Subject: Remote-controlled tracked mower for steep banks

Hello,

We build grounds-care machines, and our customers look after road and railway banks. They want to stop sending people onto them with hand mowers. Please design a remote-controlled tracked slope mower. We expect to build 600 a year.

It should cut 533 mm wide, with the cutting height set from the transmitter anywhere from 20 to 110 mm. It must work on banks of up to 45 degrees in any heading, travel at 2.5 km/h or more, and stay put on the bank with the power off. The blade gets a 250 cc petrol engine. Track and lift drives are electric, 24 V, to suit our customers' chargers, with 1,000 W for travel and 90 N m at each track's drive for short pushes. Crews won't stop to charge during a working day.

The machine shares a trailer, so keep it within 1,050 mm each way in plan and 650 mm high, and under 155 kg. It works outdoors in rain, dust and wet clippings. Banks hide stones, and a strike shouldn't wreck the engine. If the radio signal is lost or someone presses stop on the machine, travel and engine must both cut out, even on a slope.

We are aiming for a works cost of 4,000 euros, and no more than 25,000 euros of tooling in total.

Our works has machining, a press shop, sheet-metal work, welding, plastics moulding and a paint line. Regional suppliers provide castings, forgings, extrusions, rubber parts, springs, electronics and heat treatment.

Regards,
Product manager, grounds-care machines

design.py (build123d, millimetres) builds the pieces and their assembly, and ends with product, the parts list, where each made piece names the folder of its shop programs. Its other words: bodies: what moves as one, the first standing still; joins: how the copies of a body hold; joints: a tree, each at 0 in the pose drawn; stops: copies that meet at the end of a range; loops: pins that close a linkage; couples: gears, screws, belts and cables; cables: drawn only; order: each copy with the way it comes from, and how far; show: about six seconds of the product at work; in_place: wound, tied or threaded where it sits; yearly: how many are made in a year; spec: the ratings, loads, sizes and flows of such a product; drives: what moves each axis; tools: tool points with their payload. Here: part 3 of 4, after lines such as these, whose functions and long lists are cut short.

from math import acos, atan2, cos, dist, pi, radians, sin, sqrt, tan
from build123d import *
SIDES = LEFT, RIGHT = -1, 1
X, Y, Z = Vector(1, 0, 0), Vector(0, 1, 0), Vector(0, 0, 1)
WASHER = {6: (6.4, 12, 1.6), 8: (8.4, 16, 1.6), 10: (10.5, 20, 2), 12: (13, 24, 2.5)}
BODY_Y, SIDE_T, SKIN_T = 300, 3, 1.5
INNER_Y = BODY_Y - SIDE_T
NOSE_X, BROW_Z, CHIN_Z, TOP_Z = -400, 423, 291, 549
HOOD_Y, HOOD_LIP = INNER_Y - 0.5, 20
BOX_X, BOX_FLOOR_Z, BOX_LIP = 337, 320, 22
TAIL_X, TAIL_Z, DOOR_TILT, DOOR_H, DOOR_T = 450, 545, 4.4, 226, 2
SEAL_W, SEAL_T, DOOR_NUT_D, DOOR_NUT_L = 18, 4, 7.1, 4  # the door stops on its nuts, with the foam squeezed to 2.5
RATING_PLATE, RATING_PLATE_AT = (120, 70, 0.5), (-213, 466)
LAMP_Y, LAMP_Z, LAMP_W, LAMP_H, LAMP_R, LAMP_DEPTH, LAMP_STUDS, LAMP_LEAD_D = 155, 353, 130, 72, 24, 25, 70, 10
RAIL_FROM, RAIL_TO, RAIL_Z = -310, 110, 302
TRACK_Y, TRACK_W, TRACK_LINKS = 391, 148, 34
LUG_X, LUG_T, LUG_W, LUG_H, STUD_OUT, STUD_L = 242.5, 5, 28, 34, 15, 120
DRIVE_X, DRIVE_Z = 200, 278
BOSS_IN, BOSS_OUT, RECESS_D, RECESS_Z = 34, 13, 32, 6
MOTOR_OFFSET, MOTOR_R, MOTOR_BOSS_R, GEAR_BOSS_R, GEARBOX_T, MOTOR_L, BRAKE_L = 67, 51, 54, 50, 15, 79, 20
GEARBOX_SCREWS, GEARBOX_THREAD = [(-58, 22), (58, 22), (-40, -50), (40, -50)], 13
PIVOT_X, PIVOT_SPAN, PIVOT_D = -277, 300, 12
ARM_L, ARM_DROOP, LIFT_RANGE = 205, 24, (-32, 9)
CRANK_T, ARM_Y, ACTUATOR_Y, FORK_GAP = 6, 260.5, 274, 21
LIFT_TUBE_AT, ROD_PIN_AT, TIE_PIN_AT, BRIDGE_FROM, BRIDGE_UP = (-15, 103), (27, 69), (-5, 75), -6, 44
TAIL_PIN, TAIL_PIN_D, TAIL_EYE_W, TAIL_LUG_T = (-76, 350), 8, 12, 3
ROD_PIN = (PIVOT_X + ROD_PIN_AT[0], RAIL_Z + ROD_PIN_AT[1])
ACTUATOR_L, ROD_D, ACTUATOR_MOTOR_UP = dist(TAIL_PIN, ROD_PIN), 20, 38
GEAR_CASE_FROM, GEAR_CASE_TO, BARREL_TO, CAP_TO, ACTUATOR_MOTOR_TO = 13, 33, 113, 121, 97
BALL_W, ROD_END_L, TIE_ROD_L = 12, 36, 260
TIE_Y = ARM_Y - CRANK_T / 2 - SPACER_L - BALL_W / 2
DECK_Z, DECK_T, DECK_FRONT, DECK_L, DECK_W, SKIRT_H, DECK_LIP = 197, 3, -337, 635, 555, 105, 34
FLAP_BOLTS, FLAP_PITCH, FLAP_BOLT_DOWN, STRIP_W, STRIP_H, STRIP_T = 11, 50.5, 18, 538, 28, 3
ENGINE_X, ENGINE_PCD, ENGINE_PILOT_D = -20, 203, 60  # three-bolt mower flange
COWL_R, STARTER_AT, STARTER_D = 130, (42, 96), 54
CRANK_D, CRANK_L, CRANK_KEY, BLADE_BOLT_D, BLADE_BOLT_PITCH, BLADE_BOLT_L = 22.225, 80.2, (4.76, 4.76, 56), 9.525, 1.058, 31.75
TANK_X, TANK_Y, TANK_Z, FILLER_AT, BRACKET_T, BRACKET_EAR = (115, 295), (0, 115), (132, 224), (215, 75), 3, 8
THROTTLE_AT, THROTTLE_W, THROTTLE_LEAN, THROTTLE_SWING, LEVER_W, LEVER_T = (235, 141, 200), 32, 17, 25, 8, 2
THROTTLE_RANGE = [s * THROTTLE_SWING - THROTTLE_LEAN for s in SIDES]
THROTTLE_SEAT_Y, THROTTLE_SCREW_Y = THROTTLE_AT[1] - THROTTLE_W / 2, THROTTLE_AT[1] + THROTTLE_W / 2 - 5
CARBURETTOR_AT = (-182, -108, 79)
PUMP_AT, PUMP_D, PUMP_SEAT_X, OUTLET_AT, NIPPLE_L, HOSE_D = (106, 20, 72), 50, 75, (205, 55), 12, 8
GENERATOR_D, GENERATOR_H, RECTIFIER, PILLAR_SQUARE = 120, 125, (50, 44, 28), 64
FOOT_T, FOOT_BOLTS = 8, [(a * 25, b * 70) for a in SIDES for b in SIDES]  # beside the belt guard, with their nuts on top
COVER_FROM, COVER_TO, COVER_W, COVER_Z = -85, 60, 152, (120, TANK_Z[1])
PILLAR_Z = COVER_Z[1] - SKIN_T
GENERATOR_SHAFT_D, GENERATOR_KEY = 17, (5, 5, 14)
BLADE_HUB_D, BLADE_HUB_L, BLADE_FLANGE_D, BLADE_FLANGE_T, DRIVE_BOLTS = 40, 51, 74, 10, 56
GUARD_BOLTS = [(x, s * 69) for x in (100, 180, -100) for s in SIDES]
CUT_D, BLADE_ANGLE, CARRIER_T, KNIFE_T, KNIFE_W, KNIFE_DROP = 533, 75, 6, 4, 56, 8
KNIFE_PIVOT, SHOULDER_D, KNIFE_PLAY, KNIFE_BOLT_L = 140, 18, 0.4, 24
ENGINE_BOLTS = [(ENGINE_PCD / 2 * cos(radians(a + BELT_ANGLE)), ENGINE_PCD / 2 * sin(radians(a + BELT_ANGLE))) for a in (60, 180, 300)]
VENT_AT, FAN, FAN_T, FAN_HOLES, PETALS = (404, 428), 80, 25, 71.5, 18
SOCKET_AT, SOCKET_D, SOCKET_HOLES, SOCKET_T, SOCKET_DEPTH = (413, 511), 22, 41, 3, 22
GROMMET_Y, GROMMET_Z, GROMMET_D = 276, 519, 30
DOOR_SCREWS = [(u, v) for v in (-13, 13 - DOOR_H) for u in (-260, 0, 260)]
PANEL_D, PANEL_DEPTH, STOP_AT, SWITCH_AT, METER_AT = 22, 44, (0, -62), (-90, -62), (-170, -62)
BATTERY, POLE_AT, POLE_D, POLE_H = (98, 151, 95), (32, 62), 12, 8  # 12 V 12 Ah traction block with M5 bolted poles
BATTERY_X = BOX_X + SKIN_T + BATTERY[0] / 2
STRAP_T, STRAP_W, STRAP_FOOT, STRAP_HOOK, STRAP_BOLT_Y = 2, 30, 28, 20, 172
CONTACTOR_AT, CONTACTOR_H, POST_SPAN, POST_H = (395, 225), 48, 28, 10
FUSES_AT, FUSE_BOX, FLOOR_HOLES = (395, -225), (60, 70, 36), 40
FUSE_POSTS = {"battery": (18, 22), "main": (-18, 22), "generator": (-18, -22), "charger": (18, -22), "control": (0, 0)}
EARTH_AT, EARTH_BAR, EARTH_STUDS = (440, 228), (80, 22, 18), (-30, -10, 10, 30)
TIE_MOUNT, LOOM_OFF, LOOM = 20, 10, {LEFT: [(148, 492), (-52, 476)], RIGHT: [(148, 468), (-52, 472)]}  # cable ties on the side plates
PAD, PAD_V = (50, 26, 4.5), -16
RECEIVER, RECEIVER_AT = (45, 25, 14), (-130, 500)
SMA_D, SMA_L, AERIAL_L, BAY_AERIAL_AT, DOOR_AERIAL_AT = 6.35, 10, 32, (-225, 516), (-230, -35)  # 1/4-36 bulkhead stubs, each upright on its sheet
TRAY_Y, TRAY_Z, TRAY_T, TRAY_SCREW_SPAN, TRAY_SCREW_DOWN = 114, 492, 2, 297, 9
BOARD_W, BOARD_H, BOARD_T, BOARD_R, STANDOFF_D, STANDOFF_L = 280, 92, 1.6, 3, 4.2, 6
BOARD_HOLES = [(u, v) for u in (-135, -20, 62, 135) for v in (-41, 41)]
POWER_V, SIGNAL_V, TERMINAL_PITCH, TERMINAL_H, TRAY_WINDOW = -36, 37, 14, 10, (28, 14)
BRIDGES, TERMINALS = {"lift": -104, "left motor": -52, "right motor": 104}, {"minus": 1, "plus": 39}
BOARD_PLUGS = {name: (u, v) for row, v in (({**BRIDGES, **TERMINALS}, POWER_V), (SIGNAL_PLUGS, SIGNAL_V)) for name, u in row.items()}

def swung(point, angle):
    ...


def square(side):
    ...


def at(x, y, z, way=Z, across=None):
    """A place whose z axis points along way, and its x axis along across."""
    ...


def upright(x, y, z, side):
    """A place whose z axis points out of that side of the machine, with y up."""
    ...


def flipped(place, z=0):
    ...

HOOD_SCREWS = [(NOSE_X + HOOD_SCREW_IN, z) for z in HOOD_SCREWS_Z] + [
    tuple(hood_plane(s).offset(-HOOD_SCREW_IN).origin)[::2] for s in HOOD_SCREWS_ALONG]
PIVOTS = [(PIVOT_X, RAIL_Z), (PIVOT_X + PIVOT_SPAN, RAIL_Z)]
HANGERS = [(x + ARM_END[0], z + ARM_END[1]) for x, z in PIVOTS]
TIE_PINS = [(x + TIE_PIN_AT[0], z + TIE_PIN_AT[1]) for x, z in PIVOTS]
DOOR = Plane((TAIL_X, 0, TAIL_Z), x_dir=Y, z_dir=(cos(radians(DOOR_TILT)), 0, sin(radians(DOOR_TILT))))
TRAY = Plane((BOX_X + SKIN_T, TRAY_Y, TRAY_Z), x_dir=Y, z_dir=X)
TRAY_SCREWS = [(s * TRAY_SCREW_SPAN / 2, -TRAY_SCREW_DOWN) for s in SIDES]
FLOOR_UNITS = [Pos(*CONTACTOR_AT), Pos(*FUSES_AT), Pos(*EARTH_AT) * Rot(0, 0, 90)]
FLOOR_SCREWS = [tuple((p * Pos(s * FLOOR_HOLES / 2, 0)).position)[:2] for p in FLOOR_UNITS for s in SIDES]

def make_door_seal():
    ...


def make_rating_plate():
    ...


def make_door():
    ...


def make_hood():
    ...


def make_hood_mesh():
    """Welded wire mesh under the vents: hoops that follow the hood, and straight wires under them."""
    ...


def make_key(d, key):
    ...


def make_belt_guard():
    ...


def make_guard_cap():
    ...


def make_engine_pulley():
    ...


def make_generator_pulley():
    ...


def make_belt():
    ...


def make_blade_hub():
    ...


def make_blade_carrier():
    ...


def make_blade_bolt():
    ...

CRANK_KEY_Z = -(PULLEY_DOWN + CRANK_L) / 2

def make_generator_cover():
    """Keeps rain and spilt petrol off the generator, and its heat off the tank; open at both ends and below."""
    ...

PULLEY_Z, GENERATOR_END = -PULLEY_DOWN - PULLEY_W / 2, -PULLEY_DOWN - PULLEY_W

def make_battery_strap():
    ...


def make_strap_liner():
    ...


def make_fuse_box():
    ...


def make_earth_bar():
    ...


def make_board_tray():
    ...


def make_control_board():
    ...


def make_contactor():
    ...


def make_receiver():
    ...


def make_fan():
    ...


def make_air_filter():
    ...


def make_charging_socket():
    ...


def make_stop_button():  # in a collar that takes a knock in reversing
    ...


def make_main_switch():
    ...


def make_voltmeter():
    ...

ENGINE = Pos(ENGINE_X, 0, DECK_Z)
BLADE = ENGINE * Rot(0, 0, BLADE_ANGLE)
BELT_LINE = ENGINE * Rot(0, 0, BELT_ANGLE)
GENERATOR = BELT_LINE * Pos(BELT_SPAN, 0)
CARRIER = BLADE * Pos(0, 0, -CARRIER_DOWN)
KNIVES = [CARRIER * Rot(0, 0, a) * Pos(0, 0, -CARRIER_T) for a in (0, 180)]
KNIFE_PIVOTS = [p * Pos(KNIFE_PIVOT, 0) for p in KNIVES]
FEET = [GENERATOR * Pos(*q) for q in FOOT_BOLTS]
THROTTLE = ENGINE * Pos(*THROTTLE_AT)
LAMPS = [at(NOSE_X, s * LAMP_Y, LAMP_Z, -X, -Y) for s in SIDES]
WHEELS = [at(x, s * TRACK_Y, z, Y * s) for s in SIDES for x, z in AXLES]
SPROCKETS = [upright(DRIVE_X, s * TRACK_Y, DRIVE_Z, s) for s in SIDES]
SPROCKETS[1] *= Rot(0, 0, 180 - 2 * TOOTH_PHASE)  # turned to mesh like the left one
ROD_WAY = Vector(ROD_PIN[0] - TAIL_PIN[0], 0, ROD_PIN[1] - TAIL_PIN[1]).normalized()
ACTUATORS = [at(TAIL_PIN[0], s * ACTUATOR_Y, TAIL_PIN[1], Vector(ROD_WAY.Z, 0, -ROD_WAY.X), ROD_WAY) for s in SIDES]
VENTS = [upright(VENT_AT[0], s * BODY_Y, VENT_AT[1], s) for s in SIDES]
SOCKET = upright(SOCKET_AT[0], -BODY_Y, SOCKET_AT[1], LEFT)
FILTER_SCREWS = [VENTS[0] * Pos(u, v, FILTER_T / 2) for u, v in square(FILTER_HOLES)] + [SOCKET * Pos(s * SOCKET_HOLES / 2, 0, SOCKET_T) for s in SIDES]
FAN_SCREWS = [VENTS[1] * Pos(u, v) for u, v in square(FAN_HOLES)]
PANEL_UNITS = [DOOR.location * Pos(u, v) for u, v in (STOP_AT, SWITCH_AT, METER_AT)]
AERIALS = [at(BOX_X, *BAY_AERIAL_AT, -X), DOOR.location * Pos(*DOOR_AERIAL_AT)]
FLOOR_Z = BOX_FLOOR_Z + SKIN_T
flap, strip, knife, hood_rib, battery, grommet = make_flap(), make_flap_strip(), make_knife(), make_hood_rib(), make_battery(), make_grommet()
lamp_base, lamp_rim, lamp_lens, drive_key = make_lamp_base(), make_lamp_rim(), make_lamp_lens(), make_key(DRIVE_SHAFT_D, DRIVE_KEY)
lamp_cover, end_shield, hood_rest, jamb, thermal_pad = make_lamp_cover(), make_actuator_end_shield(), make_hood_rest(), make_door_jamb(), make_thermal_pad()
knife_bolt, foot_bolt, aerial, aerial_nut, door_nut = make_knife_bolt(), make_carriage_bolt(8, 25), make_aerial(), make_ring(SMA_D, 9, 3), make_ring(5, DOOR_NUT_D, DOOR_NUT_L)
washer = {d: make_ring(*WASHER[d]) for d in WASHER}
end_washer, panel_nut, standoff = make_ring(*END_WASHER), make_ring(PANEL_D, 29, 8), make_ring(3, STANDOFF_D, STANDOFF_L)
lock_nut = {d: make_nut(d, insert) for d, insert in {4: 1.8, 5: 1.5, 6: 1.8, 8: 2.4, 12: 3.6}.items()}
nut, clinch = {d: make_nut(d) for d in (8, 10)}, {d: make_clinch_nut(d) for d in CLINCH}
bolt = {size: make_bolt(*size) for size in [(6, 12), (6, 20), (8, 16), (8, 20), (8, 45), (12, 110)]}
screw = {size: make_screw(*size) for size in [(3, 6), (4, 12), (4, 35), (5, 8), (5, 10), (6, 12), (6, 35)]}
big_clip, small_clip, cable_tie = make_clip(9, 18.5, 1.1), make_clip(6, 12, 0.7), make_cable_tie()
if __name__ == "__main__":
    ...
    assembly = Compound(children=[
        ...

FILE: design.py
        *[p * Pos(0, 0, FOOT_T + WASHER[8][2]) * lock_nut[8] for p in FEET],  # Foot nut
        Pos(GENERATOR.position) * make_generator_cover(),  # Generator cover-1
        *[GENERATOR * Pos(*q, COVER_Z[1]) * screw[6, 12] for q in square(PILLAR_SQUARE)],  # Cover screw
        BLADE * Pos(0, 0, CRANK_KEY_Z) * make_key(CRANK_D, CRANK_KEY),  # Crankshaft key-1
        GENERATOR * Pos(0, 0, PULLEY_Z) * make_key(GENERATOR_SHAFT_D, GENERATOR_KEY),  # Generator key-1
        BLADE * Pos(0, 0, PULLEY_Z) * make_engine_pulley(),  # Engine pulley-1
        GENERATOR * Pos(0, 0, PULLEY_Z) * make_generator_pulley(),  # Generator pulley-1
        BELT_LINE * Pos(0, 0, PULLEY_Z) * make_belt(),  # Belt-1
        BELT_LINE * Pos(0, 0, -DECK_T) * make_belt_guard(),  # Belt guard-1
        BELT_LINE * Pos(0, 0, -DECK_T) * Rot(0, 0, 180) * make_guard_cap(),  # Guard cap-1
        *[BELT_LINE * Pos(*q) * clinch[6] for q in GUARD_BOLTS],  # Guard nut
        *[flipped(BELT_LINE * Pos(*q), -DECK_T - SKIN_T) * bolt[6, 12] for q in GUARD_BOLTS],  # Guard bolt
        CARRIER * make_blade_hub(),  # Blade hub-1
        CARRIER * make_blade_carrier(),  # Blade carrier-1
        *[flipped(p * Pos(DRIVE_BOLTS / 2, 0)) * bolt[8, 16] for p in KNIVES],  # Carrier bolt
        flipped(KNIVES[0]) * washer[10],  # Blade washer-1
        flipped(KNIVES[0], -WASHER[10][2]) * make_blade_bolt(),  # Blade bolt-1
        *[p * Pos(0, 0, -KNIFE_PLAY / 2) * knife for p in KNIVES],  # Knife
        *[flipped(p) * knife_bolt for p in KNIFE_PIVOTS],  # Knife bolt
        *[p * Pos(0, 0, CARRIER_T) * lock_nut[12] for p in KNIFE_PIVOTS],  # Knife nut

        make_hood(),  # Hood-1
        *[Pos(0, s * (HOOD_Y - SIDE_T / 2)) * hood_rib for s in SIDES],  # Hood rib
        make_hood_mesh(),  # Hood mesh-1
        *[at(x, s * (HOOD_Y - SIDE_T), z, Y * -s) * clinch[6] for s in SIDES for x, z in HOOD_SCREWS],  # Hood nut
        *[at(x, s * BODY_Y, z, Y * s) * screw[6, 12] for s in SIDES for x, z in HOOD_SCREWS],  # Hood screw
        *[p * lamp_base for p in LAMPS],  # Lamp base
        *[p * lamp_rim for p in LAMPS],  # Lamp rim
        *[p * lamp_lens for p in LAMPS],  # Lamp lens
        *[p * lamp_cover for p in LAMPS],  # Lamp cover
        *[flipped(p * Pos(s * LAMP_STUDS / 2, 0), -SKIN_T) * lock_nut[5] for p in LAMPS for s in SIDES],  # Lamp nut

        *[at(BOX_X, s * GROMMET_Y, GROMMET_Z, X) * grommet for s in SIDES],  # Grommet
        at(BOX_X, *RATING_PLATE_AT, -X) * make_rating_plate(),  # Rating plate-1
        VENTS[0] * make_air_filter(),  # Air filter-1
        SOCKET * make_charging_socket(),  # Charging socket-1
        flipped(VENTS[1], -SIDE_T) * make_fan(),  # Fan-1
        *[p * screw[4, 12] for p in FILTER_SCREWS],  # Filter screw
        *[flipped(p, -SIDE_T - SOCKET_T) * lock_nut[4] for p in FILTER_SCREWS],  # Filter nut
        *[p * screw[4, 35] for p in FAN_SCREWS],  # Fan screw
        *[flipped(p, -SIDE_T - FAN_T) * lock_nut[4] for p in FAN_SCREWS],  # Fan nut
        *[Pos(BATTERY_X, s * BATTERY[1] / 2, FLOOR_Z) * battery for s in SIDES],  # Battery
        Pos(BATTERY_X, 0, FLOOR_Z) * make_battery_strap(),  # Battery strap-1
        Pos(BATTERY_X, 0, FLOOR_Z) * make_strap_liner(),  # Strap liner-1
        *[Pos(BATTERY_X, s * STRAP_BOLT_Y, FLOOR_Z + STRAP_T) * clinch[6] for s in SIDES],  # Strap nut
        *[at(BATTERY_X, s * STRAP_BOLT_Y, BOX_FLOOR_Z, -Z) * bolt[6, 12] for s in SIDES],  # Strap bolt
        Pos(0, 0, FLOOR_Z) * FLOOR_UNITS[0] * make_contactor(),  # Contactor-1
        Pos(0, 0, FLOOR_Z) * FLOOR_UNITS[1] * make_fuse_box(),  # Fuse box-1
        Pos(0, 0, FLOOR_Z) * FLOOR_UNITS[2] * make_earth_bar(),  # Earth bar-1
        *[at(x, y, BOX_FLOOR_Z, -Z) * screw[5, 10] for x, y in FLOOR_SCREWS],  # Floor screw
        *[upright(x, s * INNER_Y, z, -s) * cable_tie for s in SIDES for x, z in LOOM[s]],  # Cable tie
        at(BOX_X + SKIN_T, *RECEIVER_AT, X) * make_receiver(),  # Receiver-1
        *[p * aerial for p in AERIALS],  # Aerial
        *[flipped(p, -t) * aerial_nut for p, t in zip(AERIALS, (SKIN_T, DOOR_T))],  # Aerial nut
        TRAY.location * make_board_tray(),  # Board tray-1
        *[TRAY.location * Pos(u, v, TRAY_T) * clinch[5] for u, v in TRAY_SCREWS],  # Tray nut
        *[flipped(TRAY.location * Pos(u, v), -SKIN_T) * screw[5, 8] for u, v in TRAY_SCREWS],  # Tray screw
        *[TRAY.location * Pos(u, v) * standoff for u, v in BOARD_HOLES],  # Standoff
        *[TRAY.location * Pos(u, PAD_V, TRAY_T) * thermal_pad for u in BRIDGES.values()],  # Thermal pad
        TRAY.location * Pos(0, 0, STANDOFF_L) * make_control_board(),  # Control board-1
        *[TRAY.location * Pos(u, v, STANDOFF_L + BOARD_T) * screw[3, 6] for u, v in BOARD_HOLES],  # Board screw
        DOOR.location * make_door(),  # Door-1
        DOOR.location * make_door_seal(),  # Door seal-1
        *[DOOR.location * Pos(u, v, -DOOR_T - DOOR_NUT_L) * door_nut for u, v in DOOR_SCREWS],  # Door nut
        *[DOOR.location * Pos(u, v) * screw[5, 8] for u, v in DOOR_SCREWS],  # Door screw
        PANEL_UNITS[0] * make_stop_button(),  # Stop button-1
        PANEL_UNITS[1] * make_main_switch(),  # Main switch-1
        PANEL_UNITS[2] * make_voltmeter(),  # Voltmeter-1
        *[flipped(p, -DOOR_T) * panel_nut for p in PANEL_UNITS],  # Panel nut
    ])


# ======== The product

NAMES = ("left", "right")
WHEEL_NAMES = [f"{side} {place} wheel" for side in NAMES for place in ("front", "middle", "rear")]
WHEEL_COPIES = ["End wheel-1", "Middle wheel-1", "End wheel-2", "End wheel-3", "Middle wheel-2", "End wheel-4"]
CRANKS = ["Front crank-1", "Rear crank-1", "Front crank-2", "Rear crank-2"]
ENGINE_PARTS = [f"{name}-1" for name in ("Engine block", "Valve cover", "Engine shroud", "Engine cowl", "Recoil starter", "Fuel tank", "Tank bracket", "Carburettor", "Fuel pump", "Starter handle")]
ACTUATOR_PARTS, LAMP_PARTS = ("Actuator body", "Actuator cap", "Actuator motor", "Actuator end shield"), ("Lamp base", "Lamp rim", "Lamp lens", "Lamp cover")
ORANGE, RED, BLACK, ZINC, YELLOW_ZINC = "#f4661e paint", "#d01f30 paint", "#17181a paint", "zinc steel", "#c9ae62 zinc steel"
UP, DOWN = (0, 0, 1), (0, 0, -1)


def some(name, *numbers):
    return [f"{name}-{n}" for n in numbers]


def span(name, first, count):
    return some(name, *range(first, first + count))


def one(*names, n=1):
    return [f"{name}-{n}" for name in names]


def tie_pin(n):
    return [*one("Tie bolt", "Tie lock nut", "Rod end ball", n=n), f"Spacer-{n + 2}"]


def made(name, material, finish, **more):
    return {name: {"folder": name.lower().replace(" ", "_"), "material": material, "finish": finish, **more}}


def bought(what, *names, **more):
    return {name: {"bought": what, **more} for name in names}


def thread(d, start, end, male=False, pitch=None):
    return {"male": male, "d": d, "pitch": pitch or {5: 0.8, 6: 1, 8: 1.25, 12: 1.75}[d], "from": list(start), "to": list(end)}


def put(copies, way=None, travel=60):
    return {"put": copies, "from": list(way), "travel": travel} if way else {"put": copies}


def group(name, steps, way=None, travel=60):
    return [{"group": name, "steps": steps}, put([f"@{name}"], way, travel)]


def hinge(name, on, moves, place, axis=(0, -1, 0), **more):
    return {"name": name, "type": "hinge", "on": on, "moves": moves, "at": list(place), "axis": list(axis), **more}


def pinned(a, b, place, y):
    return {"between": [a, b], "at": [place[0], y, place[1]], "axis": [0, 1, 0]}


def stroke(angle):
    u, v = swung(ROD_PIN_AT, angle)
    return round(dist((PIVOT_X + u, RAIL_Z + v), TAIL_PIN) - ACTUATOR_L, 1)


def side_frame(k, s):
    out, inward, plate = (0, s, 0), (0, -s, 0), f"{NAMES[k].capitalize()} side plate-1"
    beam = [put(one("Track beam", n=k + 1)), put(some("Tension lug", 4 * k + 1, 4 * k + 3), out), put(one("Inner cheek", n=k + 1), DOWN, 90),
            put(some("Tension lug", 4 * k + 2, 4 * k + 4), DOWN)]
    return [put([plate]), put(one("Side rail", n=k + 1), inward), put(one("Actuator lug", n=k + 1), inward), put(span("Hood rest", 2 * k + 1, 2), inward),
            *group(f"{NAMES[k]} beam", beam, out, 100), put([*span("Gusset", 2 * k + 1, 2), f"Front gusset-{k + 1}"], out, 140)]


def running_gear(k, s):
    out, inward, steps = (0, s, 0), (0, -s, 0), []
    for n in range(3 * k, 3 * k + 3):
        wheel = [put([WHEEL_COPIES[n]])]
        for face, way in ((2 * n + 1, out), (2 * n + 2, inward)):
            wheel += [put(one("Bearing outer ring", "Bearing inner ring", n=face), way, 30), put(one("Axle sleeve", n=face), way, 40)]
        steps += group(WHEEL_NAMES[n], wheel, DOWN, 130)
    for n in range(4 * k + 1, 4 * k + 5):
        end = (-1 if (n - 1) % 4 < 2 else 1, 0, 0)
        back = (-end[0], 0, 0)
        steps += group(f"tensioner {n}", [put(one("Tension angle", n=n)), put(one("Tension stud", n=n), back), put(some("Tension nut", 2 * n - 1), back, 70)], end, 150)
        steps.append(put(some("Tension nut", 2 * n), back, 60))
    steps += [put(some("Axle washer", *range(6 * k + 1, 6 * k + 7, 2)), out, 30), put(span("Axle bolt", 3 * k + 1, 3), out, 130),
              put(some("Axle washer", *range(6 * k + 2, 6 * k + 8, 2)), inward, 40), put(span("Axle nut", 3 * k + 1, 3), inward, 40),
              put(one("Gearbox", "Drive motor", "Motor brake", "Drive shaft", n=k + 1), inward, 130),
              put(span("Gearbox washer", 4 * k + 1, 4), out, 30), put(span("Gearbox bolt", 4 * k + 1, 4), out, 40),
              put(one("Drive key", n=k + 1), tuple(SPROCKETS[k].x_axis.direction), 20), put(one("Sprocket", n=k + 1), out, 80),
              put(one("End washer", n=k + 1), out, 30), put(one("End bolt", n=k + 1), out, 40)]
    return steps


def front_crank_steps():
    steps = [put(one("Lift tube"))]
    for k, s in enumerate(SIDES):
        steps += [put(one(name, n=k + 1), (0, s, 0)) for name in ("Front crank", "Crank bridge", "Crank cheek")]
    return steps + [step for k, s in enumerate(SIDES) for step in bush_steps(4 * k + 1, s)]


def bush_steps(n, s):
    return [put(some("Crank bush", n), (0, s, 0), 15), put(some("Crank bush", n + 1), (0, -s, 0), 15)]


def deck_steps():
    steps = [put(one("Deck")), put(span("Hanger", 1, 4), UP), put(span("Guard nut", 1, 6), UP, 20)]
    for k, s in enumerate(SIDES):
        row = lambda name: span(name, FLAP_BOLTS * k + 1, FLAP_BOLTS)
        steps += [put(copies, (s, 0, 0), 30) for copies in (one("Flap", n=k + 1), one("Flap strip", n=k + 1), row("Flap washer"), row("Flap bolt"))]
        steps.append(put(row("Flap nut"), (-s, 0, 0), 12))
    steps += [put(span("Foot bolt", 1, 4), DOWN, 35), put(one("Generator", "Generator shaft"), UP), put([*ENGINE_PARTS, "Crankshaft-1"], UP, 150),
              put(span("Mounting washer", 1, 3), DOWN, 20), put(span("Mounting bolt", 1, 3), DOWN, 30),
              put(one("Throttle housing", "Throttle lever"), (0, 1, 0), 30), put(one("Throttle screw"), (0, 1, 0), 45),
              put(one("Crankshaft key"), tuple(BLADE.x_axis.direction), 15), put(one("Generator key"), tuple(GENERATOR.x_axis.direction), 15),
              put(one("Engine pulley", "Generator pulley"), DOWN, 80), put(some("End washer", 3), DOWN, 20), put(some("End bolt", 3), DOWN, 30),
              {"put": one("Belt"), "in_place": "wound"}, put(span("Foot washer", 1, 4), UP, 20), put(span("Foot nut", 1, 4), UP, 20),
              put(one("Generator cover"), UP, 120), put(span("Cover screw", 1, 4), UP, 20),
              put(one("Belt guard", "Guard cap"), DOWN, 110), put(span("Guard bolt", 1, 6), DOWN, 30), put(one("Blade hub"), DOWN, 70)]
    steps += group("blade", [put(one("Blade carrier")), put(span("Knife", 1, 2), DOWN, 30), put(span("Knife bolt", 1, 2), DOWN, 40), put(span("Knife nut", 1, 2), UP, 30)], DOWN)
    return steps + [put(span("Carrier bolt", 1, 2), DOWN, 30), put(one("Blade washer"), DOWN, 20), put(one("Blade bolt"), DOWN, 40)]


def pivot_steps(k, s):
    out, inward, ends = (0, s, 0), (0, -s, 0), (2 * k + 1, 2 * k + 2)
    tie = [put(one("Tie rod", n=k + 1))]
    for n, way in zip(ends, SIDES):
        tie += [put(some("Tie jam nut", n), (way, 0, 0), 30), put(one("Rod end", "Rod end ball", n=n), (way, 0, 0), 30)]
    tie += [put(some("Tie bolt", *ends), inward, 50), put(span("Spacer", 2 * k + 3, 2), out, 40)]
    return [*group(f"{NAMES[k]} rear crank", [put(one("Rear crank", n=k + 1)), *bush_steps(4 * k + 3, s)], inward, 110),
            put(some("Pivot pin", *ends), out, 60), put(some("Pin washer", *ends), inward, 20), put(some("Pin clip", *ends), UP, 20),
            {"put": one(*ACTUATOR_PARTS, "Actuator rod", n=k + 1), "path": [[0, 0, 90], [0, -40 * s, 0], [0, 0, 200]]}, put(one("Spacer", n=k + 1), (0.5, 0, 1), 30),
            put(one("Actuator pin", n=k + 1), out, 50), put(one("Actuator clip", n=k + 1), UP, 15),
            put(one("Rod bolt", n=k + 1), out, 55), put(one("Rod nut", n=k + 1), inward, 25),
            *group(f"{NAMES[k]} tie rod", tie, inward, 30), {"put": some("Tie lock nut", *ends), "path": [[0, 11 * s, 0], [-50, 0, 0], [0, 0, 200]]}]


def hanging_steps(k, s):
    out, inward = (0, s, 0), (0, -s, 0)
    return [put(span("Hanger pin", 2 * k + 1, 2), inward, 30), put(span("Pin washer", 2 * k + 5, 2), out, 8), put(span("Pin clip", 2 * k + 5, 2), UP, 20),
            put(span("Cable tie", 2 * k + 1, 2), inward, 30)]


def box_steps():
    back, ahead = tuple(DOOR.z_dir), tuple(-DOOR.z_dir)
    tray = [put(one("Board tray")), put(span("Tray nut", 1, 2), (1, 0, 0), 10), put(span("Standoff", 1, 8), (-1, 0, 0), 15), put(span("Thermal pad", 1, 3), (1, 0, 0), 10),
            put(one("Control board"), (1, 0, 0), 20), put(span("Board screw", 1, 8), (1, 0, 0), 15)]
    door = [put(one("Door")), put(one("Door seal"), ahead), put([*one("Stop button", "Main switch", "Voltmeter"), "Aerial-2"], back),
            put([*span("Panel nut", 1, 3), "Aerial nut-2"], ahead)]
    over_lip = [[0, 0, BOX_LIP + 1], [150, 0, 0]]
    by_door = lambda copies, dy: {"put": copies, "path": [[0, dy, 0], [150, 0, 0]]}
    return [put(span("Grommet", 1, 2), (-1, 0, 0), 15), put(one("Rating plate", "Aerial"), (-1, 0, 0), 15), put(one("Aerial nut"), (1, 0, 0), 15),
            put(one("Air filter", "Charging socket"), (0, -1, 0), 40), put(span("Filter screw", 1, 6), (0, -1, 0), 20),
            by_door(span("Filter nut", 1, 6), 30), by_door(one("Fan"), -26), put(span("Fan screw", 1, 4), (0, 1, 0), 45), by_door(span("Fan nut", 1, 4), -10),
            *[{"put": [copy], "path": over_lip} for copy in ("Contactor-1", "Fuse box-1", "Earth bar-1", "Battery-1", "Battery-2")], put(span("Floor screw", 1, 6), DOWN, 20),
            {"group": "strap", "steps": [put(one("Battery strap")), put(span("Strap nut", 1, 2), UP, 10), put(one("Strap liner"), DOWN, 100)]}, {"put": ["@strap"], "path": over_lip},
            put(span("Strap bolt", 1, 2), DOWN, 20), put(one("Receiver"), (1, 0, 0), 140),
            {"group": "controller", "steps": tray}, {"put": ["@controller"], "path": [[12, 0, 0], [0, -10, -18], [140, 0, 0]]}, put(span("Tray screw", 1, 2), (-1, 0, 0), 15),
            *group("door", door, back, 70), put(span("Door screw", 1, 6), back, 20)]


def hood_steps():
    steps = [put(one("Hood"))]
    for k, s in enumerate(SIDES):
        steps += group(f"{NAMES[k]} hood rib", [put(one("Hood rib", n=k + 1)), put(span("Hood nut", 5 * k + 1, 5), (0, -s, 0), 10)], (0, s, 0), 20)
    return steps + [put(one("Hood mesh"), (0.3, 0, -1), 60), *[put(one(*LAMP_PARTS, n=n), (-1, 0, 0), 30) for n in (1, 2)],
                    put(span("Lamp nut", 1, 4), (1, 0, 0), 20)]


def cable(d, *stations, finish="black rubber"):
    """Stations are (x, y, z, direction), on the frame, or (body, x, y, z, direction)."""
    return {"d": d, "finish": finish, "through": [[s[0] if len(s) == 5 else "frame", list(s[-4:-1]), list(s[-1])] for s in stations]}


def plug(name, du=0):
    u, v = BOARD_PLUGS[name]
    return BOX_X + SKIN_T + STANDOFF_L + BOARD_T + TERMINAL_H * (name in TERMINALS), TRAY_Y + u + du, TRAY_Z + v


def terminal(place, du=0, dv=0):
    return tuple(DOOR.from_local_coords((place[0] + du, place[1] + dv, -PANEL_DEPTH)))

def harness():
    ahead, back, left, right, red = (-1, 0, 0), (1, 0, 0), (0, -1, 0), (0, 1, 0), "red rubber"
    pole = lambda k, s: (BATTERY_X + POLE_AT[0], k * BATTERY[1] / 2 + s * (POLE_AT[1] + POLE_D / 2), FLOOR_Z + BATTERY[2] + POLE_H / 2)
    earth = [(EARTH_AT[0], EARTH_AT[1] + u, FLOOR_Z + EARTH_BAR[2] + POST_H) for u in EARTH_STUDS]
    fuse = {name: (FUSES_AT[0] + u, FUSES_AT[1] + v, FLOOR_Z + FUSE_BOX[2] + POST_H) for name, (u, v) in FUSE_POSTS.items()}
    live, switched = [(CONTACTOR_AT[0] + s * POST_SPAN / 2, CONTACTOR_AT[1], FLOOR_Z + CONTACTOR_H + POST_H) for s in (1, -1)]
    coil = (CONTACTOR_AT[0], CONTACTOR_AT[1] - 14, FLOOR_Z + CONTACTOR_H)
    through = lambda s, dy, dz: [(BOX_X + dx, s * (GROMMET_Y + dy), GROMMET_Z + dz, ahead) for dx in (12, -12)]
    tied = lambda s, dz: [(x, s * (INNER_Y - LOOM_OFF), z + dz, ahead) for x, z in LOOM[s]]
    motor_top, receiver_x, runs = DRIVE_Z + MOTOR_OFFSET + MOTOR_R, BOX_X + SKIN_T + RECEIVER[2] / 2, []
    for k, s in enumerate(SIDES):
        way, name, bend_y = (0, s, 0), NAMES[k], 235 * s
        lift_motor = (ACTUATORS[k] * Pos(GEAR_CASE_TO - 10, 0, ACTUATOR_MOTOR_UP + 21)).position
        runs += [cable(12, (*plug(f"{name} motor"), back), (384, plug(f"{name} motor")[1] + 40 * s, 462, way), (388, bend_y, 490, way), *through(s, 6.3, 0),
                       (255, s * 272, 490, (-0.8, -0.2 * s, -0.8)), (DRIVE_X, s * 245, motor_top, DOWN)),
                 cable(4, (*plug(f"{name} brake"), back), (384, bend_y, 510, way), *through(s, 6, -9), (262, s * 268, 482, (-0.8, -0.3 * s, -0.8)),
                       (DRIVE_X, s * (INNER_Y - GEARBOX_T - MOTOR_L - BRAKE_L / 2), motor_top + 1.5, DOWN)),
                 cable(7, (*plug("lift"), back), (386, plug("lift")[1] + 40 * s, 464, way), (398, bend_y, 512, way), *through(s, 0, -8.6), *tied(s, -3.2),
                       (f"{name} actuator", *lift_motor, DOWN)),
                 cable(6, (*plug("lamps"), back), (388, bend_y, 526, way), *through(s, 0, 8.6), *tied(s, 3.6),
                       (-320, s * 275, 440, (-1, -0.2 * s, -0.4)), (-360, s * 200, 375, (-0.2, -s, -0.6)), (NOSE_X, s * LAMP_Y, LAMP_Z, ahead))]

    # The leads to the deck hang in loops that are long enough for its lowest setting; each conduit holds a feed and its return.
    to_generator = [(392, -258, 490, (-0.4, -0.3, 1)), *through(LEFT, -6.3, 0), (290, -235, 470, (0, 0.5, -1)), (318, -205, 330, (0, 0.3, -1)),
                    ("deck", 320, -150, 250, right), ("deck", 316, -105, 300, UP),
                    ("deck", *(GENERATOR * Pos(RECTIFIER[0] / 2, 0, GENERATOR_H + RECTIFIER[2] / 2)).position, tuple(-GENERATOR.x_axis.direction))]
    to_engine = lambda dx, dz: [(228 + dx, 245, 496 + dz, (-0.7, -0.6, -0.6)), (208 + dx, 195, 447 + dz, (-0.6, -0.5, -0.6)), (118 + dx, 195, 405 + dz, (-0.4, 0, -1)),
                                ("deck", 105 + dx, 198, 290, DOWN), ("deck", 62, 192, 238 + dz, (-1, -0.2, 0))]
    starter = lambda z: ("deck", ENGINE_X + STARTER_AT[0], STARTER_AT[1] + STARTER_D / 2, DECK_Z + z, left)
    to_starter = [(410, 250, 470, (-0.2, 0.3, 1)), *through(RIGHT, -6.3, 0), *to_engine(0, 0), starter(90)]
    engine = lambda *point: ("deck", *(ENGINE * Pos(*point)).position)
    pump = lambda dx, dy: engine(PUMP_AT[0] + dx, PUMP_AT[1] + dy, PUMP_AT[2])
    stem = lambda k: tuple((AERIALS[k] * Pos(0, 0, -SMA_L)).position)
    coax = lambda dz: (receiver_x, RECEIVER_AT[0] - RECEIVER[0] / 2, RECEIVER_AT[1] + dz, left)
    return runs + [
        cable(12, (*fuse["generator"], UP), *to_generator), cable(5, (*earth[2], UP), (438, 150, 446, left), (432, -200, 446, left), *to_generator),
        cable(12, (*live, UP), *to_starter), cable(6, (*earth[2], UP), *to_starter),
        cable(3, (*plug("engine", -4), back), (372, 245, 525, right), *through(RIGHT, -6, -9), *to_engine(6, -6), starter(78)),
        cable(3, (*plug("engine", 4), back), (368, 248, 533, right), *through(RIGHT, -6.5, 8.6), *to_engine(-6, 6), (*engine(0, COWL_R, 160), left)),
        # Motor bus
        cable(8, (*pole(LEFT, 1), right), (*pole(RIGHT, -1), right)),
        cable(8, (*pole(LEFT, -1), left), (*fuse["battery"], DOWN), finish=red),
        cable(8, (*fuse["main"], UP), (366, -150, 460, (0, 1, 0.5)), (*terminal(SWITCH_AT, -5, -3), back), finish=red),
        cable(8, (*terminal(SWITCH_AT, 5, -3), ahead), (378, -45, 455, (0, 1, -0.4)), (412, 160, 442, right), (*live, DOWN), finish=red),
        cable(8, (*pole(RIGHT, 1), right), (*earth[0], DOWN)),
        *[run for du in (-TERMINAL_PITCH / 2, TERMINAL_PITCH / 2) for run in (
            cable(6, (*switched, UP), (392, 190 + du, 446, (0, -1, 0.4)), (*plug("plus", du), ahead), finish=red),
            cable(6, (*earth[1], UP), (430, 160 + du, 446, (-0.4, -1, 0.2)), (*plug("minus", du), ahead)))],
        # Control line
        cable(2.5, (*fuse["control"], UP), (380, -160, 475, (0, 1, 0.4)), (*terminal(SWITCH_AT, -5, 5), back), finish=red),
        cable(2.5, (*terminal(SWITCH_AT, 5, 5), ahead), (385, -45, 486, right), (*terminal(STOP_AT, -5), back), finish=red),
        cable(2.5, (*terminal(STOP_AT, 5), ahead), (385, 45, 510, (0, 1, 0.6)), (*plug("control", -2), ahead), finish=red),
        cable(2.5, (*plug("control", 2), back), (400, 130, 515, (0.4, 1, -0.4)), (*earth[3], DOWN)),
        cable(4, (*plug("contactor"), back), (395, 190, 490, (0, 0.4, -1)), (*coil, DOWN)),
        cable(2.5, (*terminal(SWITCH_AT, 5, 5), ahead), (385, -128, 486, left), (*terminal(METER_AT, 4), back), finish=red),
        cable(2.5, (*terminal(METER_AT, -4), ahead), (395, -130, 440, right), (432, 180, 438, right), (*earth[3], DOWN)),
        cable(4, (*plug("receiver"), back), (370, -55, 520, left), (receiver_x, RECEIVER_AT[0] + RECEIVER[0] / 2, RECEIVER_AT[1], left)),
        cable(2, coax(5), (368, -200, 512, left), (*stem(0), ahead)), cable(2, coax(-5), (390, -215, 503, (1, -0.5, 0)), (*stem(1), tuple(DOOR.z_dir))),
        cable(3, (*plug("fan"), back), (400, 230, 495, right), (VENT_AT[0], INNER_Y - FAN_T / 2, VENT_AT[1] + FAN / 2, DOWN)),
        cable(3, (SOCKET_AT[0], SOCKET_DEPTH - BODY_Y, SOCKET_AT[1] + 4, right), (420, -245, 470, DOWN), (*fuse["charger"], DOWN), finish=red),
        cable(3, (SOCKET_AT[0], SOCKET_DEPTH - BODY_Y, SOCKET_AT[1] - 4, right), (436, -190, 440, right), (440, 180, 436, right), (*earth[3], DOWN)),
        # Bowden cable from the throttle control, over the cowl to the carburettor
        cable(5, (*engine(THROTTLE_AT[0] - 43, THROTTLE_AT[1], 185), ahead), (*engine(112, 95, 246), (-0.3, -1, 0.2)), (*engine(95, -85, 240), (-0.5, -1, -0.3)),
              (*engine(-25, -160, 130), (-0.6, 0, -1)), (*engine(-90, -125, CARBURETTOR_AT[2]), (-1, 0.3, 0)),
              (*engine(CARBURETTOR_AT[0] + 20, *CARBURETTOR_AT[1:]), ahead)),
        # The engine's fuel hoses: from the middle of the tank's floor to the pump, and on round the side away from the muffler to the carburettor
        cable(HOSE_D, (*engine(*OUTLET_AT, TANK_Z[0] - NIPPLE_L), DOWN), (*pump(HOSE_D + NIPPLE_L, 0), ahead)),
        cable(HOSE_D, (*pump(0, -PUMP_D / 2 - NIPPLE_L), left), (*engine(45, -118, PUMP_AT[2]), (-1, -0.3, 0)),
              (*engine(CARBURETTOR_AT[0] + 20, CARBURETTOR_AT[1] + 15, PUMP_AT[2]), ahead))]


STEEL, SHEET, IRON, BAR = "mild steel S235", "steel DC01", "ductile iron", "free-cutting steel 11SMnPb30"
GEARMOTOR = "brushed DC motor 24 V 500 W 3000 rpm, with a two-stage spur gearbox 45:1, with spring-applied brake 4.5 N m"
ACTUATOR = "linear actuator 24 V 3 A 2500 N 4 mm/s, 50 mm stroke, self-locking lead screw, two limit switches set 45 mm apart"
PETROL_ENGINE = "vertical-shaft OHV petrol engine 250 cc 6.6 kW with 1.6 litre tank, pulse fuel pump, muffler, 24 V starter motor and spring-applied flywheel brake 5 N m with 24 V pull-and-hold solenoid"
ALTERNATOR = "permanent-magnet generator 28 V 1000 W with rectifier and regulator"
THROTTLE_CONTROL = "throttle and choke control with friction pivot and Bowden cable"
LAMP, ROD_END, BEARING = "LED lamp 24 V 6 W with lead and plug", "rod end ISO 12240-4 SI8", "sealed ball bearing 6203-2RS"

product = {
    "name": "Radio-controlled tracked slope mower",
    "yearly": 600,
    "pieces": {
        **{k: v for name in ("Left side plate", "Right side plate", "Track beam", "Inner cheek", "Gusset", "Front gusset", "Tension lug", "Side rail",
                             "Actuator lug", "Cross tube", "Corner plate", "Hood rib", "Hood rest") for k, v in made(name, STEEL, ORANGE).items()},
        **{k: v for name in ("Rear box", "Door jamb", "Door", "Hood") for k, v in made(name, SHEET, ORANGE).items()},
        **{k: v for name in ("Front crank", "Rear crank", "Crank cheek", "Crank bridge", "Lift tube") for k, v in made(name, STEEL, RED).items()},
        **{k: v for name in ("Deck", "Hanger", "Flap strip", "Belt guard", "Guard cap", "Generator cover", "Tension angle") for k, v in made(name, STEEL, BLACK).items()},
        **{k: v for name in ("Axle sleeve", "Pivot pin", "Hanger pin", "Actuator pin", "Spacer", "Engine pulley", "Generator pulley") for k, v in made(name, BAR, ZINC).items()},
        **made("End wheel", IRON, ZINC), **made("Middle wheel", IRON, ZINC), **made("Sprocket", IRON, "#2a2c2e paint"),
        **made("Crank bush", "phosphor bronze", "bronze"), **made("Flap", "rubber", "#2e2e2e rubber"),
        **made("Blade hub", "steel C45", ZINC, threads=[thread(8, (s * DRIVE_BOLTS / 2, 0, 0), (s * DRIVE_BOLTS / 2, 0, BLADE_FLANGE_T)) for s in SIDES]),
        **made("Blade carrier", "structural steel S355", BLACK), **made("Knife", "alloy steel 42CrMo4", BLACK),
        **made("Battery strap", SHEET, BLACK), **made("Board tray", "aluminium 5052-H32", "aluminium"), **made("Control board", "FR4", "green"),

        **bought("rubber track 148 x 60 x 34, steel cores and cords, with 68 screwed-in steel spikes", "Track", finish="#303236 rubber", material="rubber", grams=8170),
        **bought(GEARMOTOR, "Gearbox", finish="aluminium", material="aluminium", grams=2200, threads=[thread(8, (*p, 0), (*p, -GEARBOX_THREAD)) for p in GEARBOX_SCREWS]),
        **bought(GEARMOTOR, "Drive motor", finish="#26282a paint", material="steel", grams=3000),
        **bought(GEARMOTOR, "Motor brake", finish="aluminium", material="aluminium", grams=600),
        **bought(GEARMOTOR, "Drive shaft", finish="steel", material="steel", grams=260, threads=[thread(8, (0, 0, RECESS_Z - 0.5), (0, 0, RECESS_Z - 22))]),
        **bought(ACTUATOR, "Actuator body", finish="aluminium", material="aluminium", grams=480),
        **bought(ACTUATOR, "Actuator cap", finish="black plastic", material="PA6", grams=15),
        **bought(ACTUATOR, "Actuator motor", finish="#5d6c76 paint", material="steel", grams=360),
        **bought(ACTUATOR, "Actuator end shield", finish="aluminium", material="aluminium", grams=20),
        **bought(ACTUATOR, "Actuator rod", finish="aluminium", material="aluminium", grams=110),
        **bought(PETROL_ENGINE, "Engine block", finish="#4a4b4d paint", material="aluminium", grams=11400, threads=[thread(8, (*p, 0), (*p, 20)) for p in ENGINE_BOLTS]),
        **bought(PETROL_ENGINE, "Valve cover", finish="aluminium", material="aluminium", grams=200),
        **bought(PETROL_ENGINE, "Engine shroud", finish="#1b1c1e paint", material="steel", grams=2250),
        **bought(PETROL_ENGINE, "Engine cowl", finish="#a3122a plastic", material="PA6", grams=450),
        **bought(PETROL_ENGINE, "Recoil starter", finish="black plastic", material="PA6", grams=450),
        **bought(PETROL_ENGINE, "Fuel tank", finish="black plastic", material="HDPE", grams=350),
        **bought(PETROL_ENGINE, "Tank bracket", finish="#1b1c1e paint", material="steel", grams=750,
                 threads=[thread(6, *[(THROTTLE_AT[0], THROTTLE_SEAT_Y - t, THROTTLE_AT[2]) for t in (0, BRACKET_EAR)])]),
        **bought(PETROL_ENGINE, "Carburettor", finish="aluminium", material="aluminium", grams=250),
        **bought(PETROL_ENGINE, "Fuel pump", finish="black plastic", material="PA6-GF30", grams=70),
        **bought(PETROL_ENGINE, "Starter handle", finish="black plastic", material="PA6", grams=20),
        **bought(THROTTLE_CONTROL, "Throttle housing", finish="black plastic", material="PA6", grams=80),
        **bought(THROTTLE_CONTROL, "Throttle lever", finish="black plastic", material="PA6-GF30", grams=30),
        **bought(PETROL_ENGINE, "Crankshaft", finish="steel", material="steel", grams=580, threads=[thread(BLADE_BOLT_D, (0, 0, -CRANK_L), (0, 0, 30 - CRANK_L), False, BLADE_BOLT_PITCH)]),
        **bought(ALTERNATOR, "Generator", finish="#222325 paint", material="aluminium", grams=3200, threads=[thread(6, (*p, PILLAR_Z), (*p, PILLAR_Z - 16)) for p in square(PILLAR_SQUARE)]),
        **bought(ALTERNATOR, "Generator shaft", finish="steel", material="steel", grams=340, threads=[thread(8, (0, 0, GENERATOR_END + 0.5), (0, 0, GENERATOR_END + 22))]),
        **bought("cogged V-belt XPZ 750", "Belt", finish="black rubber", material="rubber", grams=50),
        **bought(ROD_END, "Rod end", finish=YELLOW_ZINC, material="steel", grams=35, threads=[thread(8, (ROD_END_L, 0, 0), (ROD_END_L - 20, 0, 0))]),
        **bought(ROD_END, "Rod end ball", finish="steel", material="steel", grams=10),
        **bought("welded steel wire mesh 4 x 1.2, cut from the roll", "Hood mesh", finish="#c9531c paint", material="mild steel S235", grams=425),
        **bought(LAMP, "Lamp base", finish="#f0e8e8 plastic", material="PC", grams=70, threads=[thread(5, (s * LAMP_STUDS / 2, 0, 0), (s * LAMP_STUDS / 2, 0, -11), True) for s in SIDES]),
        **bought(LAMP, "Lamp rim", finish="#ee6875 plastic", material="PC", grams=35), **bought(LAMP, "Lamp lens", finish="#e9e9ee plastic", material="PC", grams=35),
        **bought(LAMP, "Lamp cover", finish="clear", material="PC", grams=22),
        **bought("sealed lead-acid traction battery 12 V 12 Ah with M5 bolted poles", "Battery", finish="#2b2b2b plastic", material="ABS", grams=3600),
        **{k: v for name, what in (("Contactor", "DC contactor 24 V 150 A, coil 0.4 A"), ("Fuse box", "fuse box 32 V with fuses of 100 A, 50 A, 5 A and 5 A"),
                                           ("Earth bar", "insulated bus bar 150 A with four M6 studs"))
           for k, v in bought(what, name, finish="black plastic", material="PBT-GF30", grams=180,
                              threads=[thread(5, (s * FLOOR_HOLES / 2, 0, 0), (s * FLOOR_HOLES / 2, 0, 12)) for s in SIDES]).items()},
        **bought("self-adhesive EPDM foam tape 30 x 3", "Strap liner", finish="black rubber", material="foam", grams=5),
        **bought("self-adhesive EPDM foam tape 18 x 4", "Door seal", finish="black rubber", material="foam", grams=15),
        **bought("self-adhesive aluminium rating plate 120 x 70", "Rating plate", finish="aluminium", material="aluminium", grams=11),
        **bought("self-adhesive thermal gap pad 4.5 mm, 3 W/mK", "Thermal pad", finish="#8fa3b5 rubber", material="silicone", grams=15),
        **bought("cable tie 4.8 on a self-adhesive mount 20 x 20", "Cable tie", finish="black plastic", material="PA6", grams=1.2),
        **bought("radio receiver 2.4 GHz 7 channels 5 V with two aerial sockets", "Receiver", finish="black plastic", material="ABS", grams=12),
        **bought("stub aerial 2.4 GHz on an SMA bulkhead, with coaxial lead", "Aerial", finish="black plastic", material="ABS", grams=8,
                 threads=[thread(SMA_D, (0, 0, 0), (0, 0, -SMA_L), True, 0.706)]),
        **bought("SMA bulkhead nut 1/4-36", "Aerial nut", finish="brass", material="brass", grams=1, threads=[thread(SMA_D, (0, 0, 0), (0, 0, 3), False, 0.706)]),
        **bought("fan 80 x 25, 24 V 2 W", "Fan", finish="black plastic", material="PBT-GF30", grams=80),
        **bought("fan filter 92 mm with grille", "Air filter", finish="#262626 plastic", material="ABS", grams=25),
        **bought("charging socket 24 V 5 A with cap", "Charging socket", finish="black plastic", material="PA6", grams=25),
        **{k: v for name, what, finish in (("Stop button", "emergency stop switch 22 mm with collar, two NC contacts 24 V 10 A", "red plastic"),
                                           ("Main switch", "two-pole battery isolator switch for a 22 mm hole, 24 V, 150 A and 10 A", "black plastic"),
                                           ("Voltmeter", "panel voltmeter 22 mm, 24 V", "black plastic"))
           for k, v in bought(what, name, finish=finish, material="PA6", grams=50, threads=[thread(PANEL_D, (0, 0, 0), (0, 0, -14), True, 1)]).items()},
        **bought("ring nut M22 x 1", "Panel nut", finish="black plastic", material="PA6", grams=3, threads=[thread(PANEL_D, (0, 0, 0), (0, 0, 8), False, 1)]),
        **bought("rubber grommet 30 x 26", "Grommet", finish="black rubber", material="rubber", grams=4),
        **bought("parallel key DIN 6885 6 x 6 x 36", "Drive key", finish="steel", material="steel", grams=10),
        **bought("parallel key 3/16 inch square, 56 long", "Crankshaft key", finish="steel", material="steel", grams=10),
        **bought("parallel key DIN 6885 5 x 5 x 14", "Generator key", finish="steel", material="steel", grams=3),
        **bought("washer ISO 7093 8 x 24", "End washer", finish="blackened steel", material="steel", grams=6),
        **bought(BEARING, "Bearing outer ring", finish="steel", material="steel", grams=45), **bought(BEARING, "Bearing inner ring", finish="steel", material="steel", grams=20),
        **bought("ISO4017 M12x110", "Axle bolt", finish=YELLOW_ZINC), **bought("ISO7040 M12", "Axle nut", finish=YELLOW_ZINC),
        **bought("ISO7089 M12", "Axle washer", "Pin washer", finish=YELLOW_ZINC),
        **bought(f"ROD M10x{STUD_L}", "Tension stud", finish="blackened steel"), **bought("ISO4032 M10", "Tension nut", finish="blackened steel"),
        **bought("mower knife shoulder bolt M12 class 10.9, shoulder 18 x 4.4", "Knife bolt", finish="blackened steel", material="steel", grams=52,
                 threads=[thread(12, (0, 0, 0), (0, 0, -KNIFE_BOLT_L), True)]),
        **bought("blade bolt 3/8-24 UNF x 1 1/4 inch, grade 8", "Blade bolt", finish=YELLOW_ZINC, material="steel", grams=25,
                 threads=[thread(BLADE_BOLT_D, (0, 0, 0), (0, 0, -BLADE_BOLT_L), True, BLADE_BOLT_PITCH)]),
        **bought("cup square bolt DIN 603 M8 x 25, class 8.8", "Foot bolt", finish=ZINC, material="steel", grams=17, threads=[thread(8, (0, 0, -6), (0, 0, -25), True)]),
        **bought("ISO7040 M12", "Knife nut"), **bought("ISO7089 M10", "Blade washer"),
        **bought("ISO4017 M8x20", "End bolt", "Mounting bolt"), **bought("ISO4017 M8x16", "Gearbox bolt", "Carrier bolt"),
        **bought("ISO4017 M8x45", "Tie bolt"),
        **bought("part-threaded hexagon bolt 8.8, M8 x 45", "Rod bolt", finish="blackened steel", material="steel", grams=23, threads=[thread(8, (0, 0, -23), (0, 0, -45), True)]),
        **bought("ISO7089 M8", "Gearbox washer", "Mounting washer", "Foot washer"), **bought("ISO4032 M8", "Tie jam nut"),
        **bought("ISO7040 M8", "Tie lock nut", "Rod nut", "Foot nut"), **bought(f"ROD M8x{TIE_ROD_L}", "Tie rod", finish="blackened steel"),
        **bought("ISO4017 M6x20", "Flap bolt", finish=YELLOW_ZINC), **bought("ISO7089 M6", "Flap washer", finish=YELLOW_ZINC), **bought("ISO7040 M6", "Flap nut"),
        **bought("ISO4017 M6x12", "Guard bolt", "Strap bolt"), **bought("ISO7045 M6x12", "Hood screw", finish=YELLOW_ZINC),
        **bought("ISO7045 M6x12", "Cover screw"), **bought("ISO7045 M6x35", "Throttle screw"),
        **bought("CLINCH M6", "Hood nut", "Guard nut", "Strap nut"), **bought("CLINCH M5", "Tray nut"), **bought(f"STANDOFF M5x{DOOR_NUT_L}", "Door nut"),
        **bought("ISO7045 M5x8", "Tray screw", "Door screw"), **bought("ISO7045 M5x10", "Floor screw"), **bought("ISO7040 M5", "Lamp nut"),
        **bought("ISO7045 M4x12", "Filter screw"), **bought("ISO7045 M4x35", "Fan screw"), **bought("ISO10511 M4", "Filter nut", "Fan nut"),
        **bought("ISO7045 M3x6", "Board screw"), **bought(f"STANDOFF M3x{STANDOFF_L}", "Standoff"),
        **bought("DIN6799 9", "Pin clip"), **bought("DIN6799 6", "Actuator clip"),
    },
    "bodies": {
        "frame": ["Left side plate-1"],
        **{name: [WHEEL_COPIES[n], *span("Bearing outer ring", 2 * n + 1, 2)] for n, name in enumerate(WHEEL_NAMES)},
        **{f"{name} sprocket": one("Sprocket", "Drive shaft", "Drive key", "End washer", "End bolt", n=k + 1) for k, name in enumerate(NAMES)},
        "front crank": ["Lift tube-1", *[c for n in (1, 2) for c in one("Front crank", "Crank cheek", "Crank bridge", "Rod bolt", "Rod nut", n=n)],
                        *some("Crank bush", 1, 2, 5, 6), *tie_pin(1), *tie_pin(3)],
        **{f"{name} rear crank": [f"Rear crank-{k + 1}", *span("Crank bush", 4 * k + 3, 2), *tie_pin(2 * k + 2)] for k, name in enumerate(NAMES)},
        **{f"{name} tie rod": [f"Tie rod-{k + 1}", *span("Rod end", 2 * k + 1, 2), *span("Tie jam nut", 2 * k + 1, 2)] for k, name in enumerate(NAMES)},
        **{f"{name} actuator": one(*ACTUATOR_PARTS, n=k + 1) for k, name in enumerate(NAMES)},
        **{f"{name} rod": one("Actuator rod", n=k + 1) for k, name in enumerate(NAMES)},
        "deck": [*one("Deck", "Generator", "Generator cover", "Belt", "Belt guard", "Guard cap", "Throttle housing", "Throttle screw"), *ENGINE_PARTS,
                 *[c for name in ("Foot bolt", "Foot washer", "Foot nut", "Cover screw") for c in span(name, 1, 4)],
                 *span("Hanger", 1, 4), *span("Hanger pin", 1, 4), *span("Pin washer", 5, 4), *span("Pin clip", 5, 4),
                 *span("Flap", 1, 2), *span("Flap strip", 1, 2), *[c for name in ("Flap washer", "Flap bolt", "Flap nut") for c in span(name, 1, 2 * FLAP_BOLTS)],
                 *span("Mounting washer", 1, 3), *span("Mounting bolt", 1, 3), *span("Guard nut", 1, 6), *span("Guard bolt", 1, 6)],
        "throttle lever": one("Throttle lever"),
        "blade": [*one("Crankshaft", "Crankshaft key", "Engine pulley", "Blade hub", "Blade carrier", "Blade washer", "Blade bolt"),
                  *span("Carrier bolt", 1, 2), *span("Knife bolt", 1, 2), *span("Knife nut", 1, 2)],
        **{f"knife {n}": one("Knife", n=n) for n in (1, 2)},
        "generator rotor": [*one("Generator shaft", "Generator key", "Generator pulley"), *one("End washer", "End bolt", n=3)],
    },
    # MIG fillet welds throughout; the mesh is spot welded. Screws in the engine, generator, gearboxes, shafts and blade hub get thread locker.
    # Axle bolts are tightened to 50 N m, which the sleeves bear; the rod nuts are only snugged, so that the forks stay open.
    "joins": [
        *[[copy, f"{name.capitalize()} side plate-1", "weld"] for k, name in enumerate(NAMES)
          for copy in (*one("Track beam", "Front gusset", "Side rail", "Door jamb", n=k + 1), *span("Gusset", 2 * k + 1, 2), *span("Hood rest", 2 * k + 1, 2),
                       *span("Cross tube", 1, 2), "Rear box-1")],
        *[[copy, "Rear box-1", "weld"] for copy in span("Door jamb", 1, 2)],
        *[[copy, f"Track beam-{k + 1}", "weld"] for k in (0, 1)
          for copy in (*one("Inner cheek", "Front gusset", n=k + 1), *span("Gusset", 2 * k + 1, 2), *some("Tension lug", 4 * k + 1, 4 * k + 3))],
        *[[copy, f"Inner cheek-{k + 1}", "weld"] for k in (0, 1) for copy in some("Tension lug", 4 * k + 2, 4 * k + 4)],
        *[[*one(a, b, n=n), "weld"] for n in (1, 2) for a, b in (("Actuator lug", "Side rail"), ("Corner plate", "Side rail"), ("Crank bridge", "Front crank"), ("Crank cheek", "Crank bridge"))],
        *[[copy, "Cross tube-1", "weld"] for copy in span("Corner plate", 1, 2)],
        *[[copy, "Lift tube-1", "weld"] for n in (1, 2) for copy in one("Front crank", "Crank cheek", n=n)],
        *[[*one("Tension stud", "Tension angle", n=n), "weld"] for n in range(1, 9)],
        *[[copy, "Deck-1", "weld"] for copy in span("Hanger", 1, 4)],
        *[[copy, "Hood-1", "weld"] for copy in (*span("Hood rib", 1, 2), "Hood mesh-1")],
        *[[f"Bearing outer ring-{n + 1}", WHEEL_COPIES[n // 2], "press"] for n in range(12)],
        *[[f"Crank bush-{n + 1}", CRANKS[n // 2], "press"] for n in range(8)],
        *[[f"Hood nut-{n + 1}", f"Hood rib-{n // 5 + 1}", "press"] for n in range(10)],
        *[[copy, host, "press"] for host, name, count in (("Deck-1", "Guard nut", 6), ("Battery strap-1", "Strap nut", 2), ("Board tray-1", "Tray nut", 2),
                                                          ("Board tray-1", "Standoff", 8), ("Rear box-1", "Door nut", 6)) for copy in span(name, 1, count)],
        *[[copy, "Rear box-1", "snap"] for copy in span("Grommet", 1, 2)],
        ["Receiver-1", "Rear box-1", "glue"], ["Rating plate-1", "Rear box-1", "glue"], ["Strap liner-1", "Battery strap-1", "glue"], ["Door seal-1", "Door-1", "glue"],
        *[[copy, "Board tray-1", "glue"] for copy in span("Thermal pad", 1, 3)],
        *[[copy, f"{name.capitalize()} side plate-1", "glue"] for k, name in enumerate(NAMES) for copy in span("Cable tie", 2 * k + 1, 2)],
    ],
    "joints": [
        *[hinge(f"{name} track", "frame", f"{name} sprocket", (DRIVE_X, s * TRACK_Y, DRIVE_Z)) for name, s in zip(NAMES, SIDES)],
        *[hinge(name, "frame", name, place.position) for name, place in zip(WHEEL_NAMES, WHEELS)],
        hinge("front crank", "frame", "front crank", (PIVOT_X, 0, RAIL_Z)),
        hinge("deck", "front crank", "deck", (HANGERS[0][0], 0, HANGERS[0][1])),
        *[joint for name, s in zip(NAMES, SIDES) for joint in (
            hinge(f"{name} rear crank", "frame", f"{name} rear crank", (PIVOTS[1][0], s * ARM_Y, RAIL_Z)),
            hinge(f"{name} tie rod", "front crank", f"{name} tie rod", (TIE_PINS[0][0], s * TIE_Y, TIE_PINS[0][1])),
            hinge(f"{name} actuator", "frame", f"{name} actuator", (TAIL_PIN[0], s * ACTUATOR_Y, TAIL_PIN[1])),
            {"name": f"{name} lift", "type": "slide", "on": f"{name} actuator", "moves": f"{name} rod", "at": [ROD_PIN[0], s * ACTUATOR_Y, ROD_PIN[1]],
             "axis": list(ROD_WAY), **({"range": [stroke(a) for a in LIFT_RANGE]} if s == LEFT else {})})],
        hinge("blade", "deck", "blade", ENGINE.position, DOWN),
        *[hinge(f"knife {n}", "blade", f"knife {n}", place.position, DOWN, holds_by="load") for n, place in enumerate(KNIFE_PIVOTS, 1)],
        hinge("generator", "deck", "generator rotor", GENERATOR.position, DOWN),
        hinge("throttle", "deck", "throttle lever", THROTTLE.position, (0, 1, 0), range=THROTTLE_RANGE, holds_by=one("Throttle lever", "Throttle housing")),
    ],
    "stops": [{"joint": "left lift", "at": stroke(LIFT_RANGE[0]), "between": one("Crank bridge", "Side rail")},
              *[{"joint": "throttle", "at": end, "between": one("Throttle lever", "Throttle housing")} for end in THROTTLE_RANGE]],
    "loops": [loop for name, s in zip(NAMES, SIDES) for loop in (
        pinned(f"{name} rod", "front crank", ROD_PIN, s * ACTUATOR_Y), pinned(f"{name} rear crank", "deck", HANGERS[1], s * ARM_Y),
        pinned(f"{name} tie rod", f"{name} rear crank", TIE_PINS[1], s * TIE_Y))],
    "couples": [
        *[{"follows": name, "drive": f"{NAMES[n // 3]} track", "between": [WHEEL_COPIES[n], f"Sprocket-{n // 3 + 1}"], "belt": f"Track-{n // 3 + 1}"}
          for n, name in enumerate(WHEEL_NAMES)],
        {"follows": "generator", "drive": "blade", "between": ["Generator pulley-1", "Engine pulley-1"], "belt": "Belt-1"},
    ],
    # Tracks: 1.59 N m x 45 x 0.9 = 64 N m at 26 A and 67 rpm, 2.6 km/h; a 45 degree bank asks 56 N m, rolling drag included.
    # Heading uphill with a full tank the mower would tip back at 53 degrees with a 50 mm cut, 52 with 75 mm and 50 with the deck fully raised;
    # nose down it stands to 55 degrees, and across to 61. So the processor, by its tilt sensor, softens starts and stops as the slope grows,
    # won't climb on past 38 degrees, until a tilt test proves the 50, unless the cut, timed from the actuators' limit switches, is 75 mm or less, never climbs past 45,
    # and past 50 degrees any way drops brakes, contactor and ignition.
    # Cut height 10 to 127 mm; each actuator bears 500 N on the flat and 900 N at 45 degrees. Blade 2800 rpm, 78 m/s; generator 4500 rpm.
    "drives": [
        *[{"joint": f"{name} track", "by": one("Gearbox", "Drive shaft", n=k + 1), "rated": 64, "peak": 90, "speed": 400, "brake": True} for k, name in enumerate(NAMES)],
        *[{"joint": f"{name} lift", "by": one("Actuator body", "Actuator rod", n=k + 1), "rated": 2500, "peak": 2500, "speed": 4, "brake": True} for k, name in enumerate(NAMES)],
        {"joint": "blade", "by": ["Engine block-1", "Crankshaft-1"], "rated": 16, "peak": 18, "speed": 16800},
    ],
    "tools": [{"on": "Blade carrier-1", "at": list(KNIVES[0].position), "payload_kg": 0}],
    # Motor bus: 24 V, 58 A rated and 80 A at peak, from the batteries through the 100 A fuse, the main switch and the 150 A contactor, in 16 mm2 leads;
    # it enters the board by two 10 mm2 leads and two M5 terminals a pole. All returns meet on the earth bar.
    # Control line: 24 V 4 A, from the batteries through a 5 A fuse, the main switch's second pole and the stop button's two contacts in series.
    # It alone feeds the board's 3.3 V, 5 V and 12 V converters, the brakes, the contactor's coil and the ignition relay; the bus can't feed it.
    # So stop button or main switch cuts all drives, applies the brakes and kills the engine, even while a slope drives the motors.
    # The generator (28 V 35 A, 50 A fuse) and the charging socket (5 A fuse) feed the batteries ahead of the switch.
    # Track motors: 26 A rated, limited to 37 A, each on an H-bridge of the board with its shunts and an XT60 plug; the processor slows the descent if the bus passes 29 V.
    # Actuators: 3 A each, in parallel on a third H-bridge with its own shunts and 10 A fuse; their limit switches end the stroke.
    # Brakes 0.6 A each, contactor 0.4 A, lamps 0.5 A, fan 0.1 A and the starter's solenoid 0.8 A: low-side switches. Starter motor: from behind the main switch.
    # Flywheel brake: its solenoid is pulled in from the starter motor's terminal, behind the starter's solenoid and live only in cranking,
    # since the lead ahead of that stays live after a stop; the 0.5 A holding coil lies across the ignition relay's coil, so both drop
    # together, and its leads share the ignition's conduit.
    # Ignition: earthed by a relay that rests closed. Receiver: 5 V, its serial line to the processor, and a coaxial lead to each aerial. Voltmeter: on the control line.
    "cables": harness(),
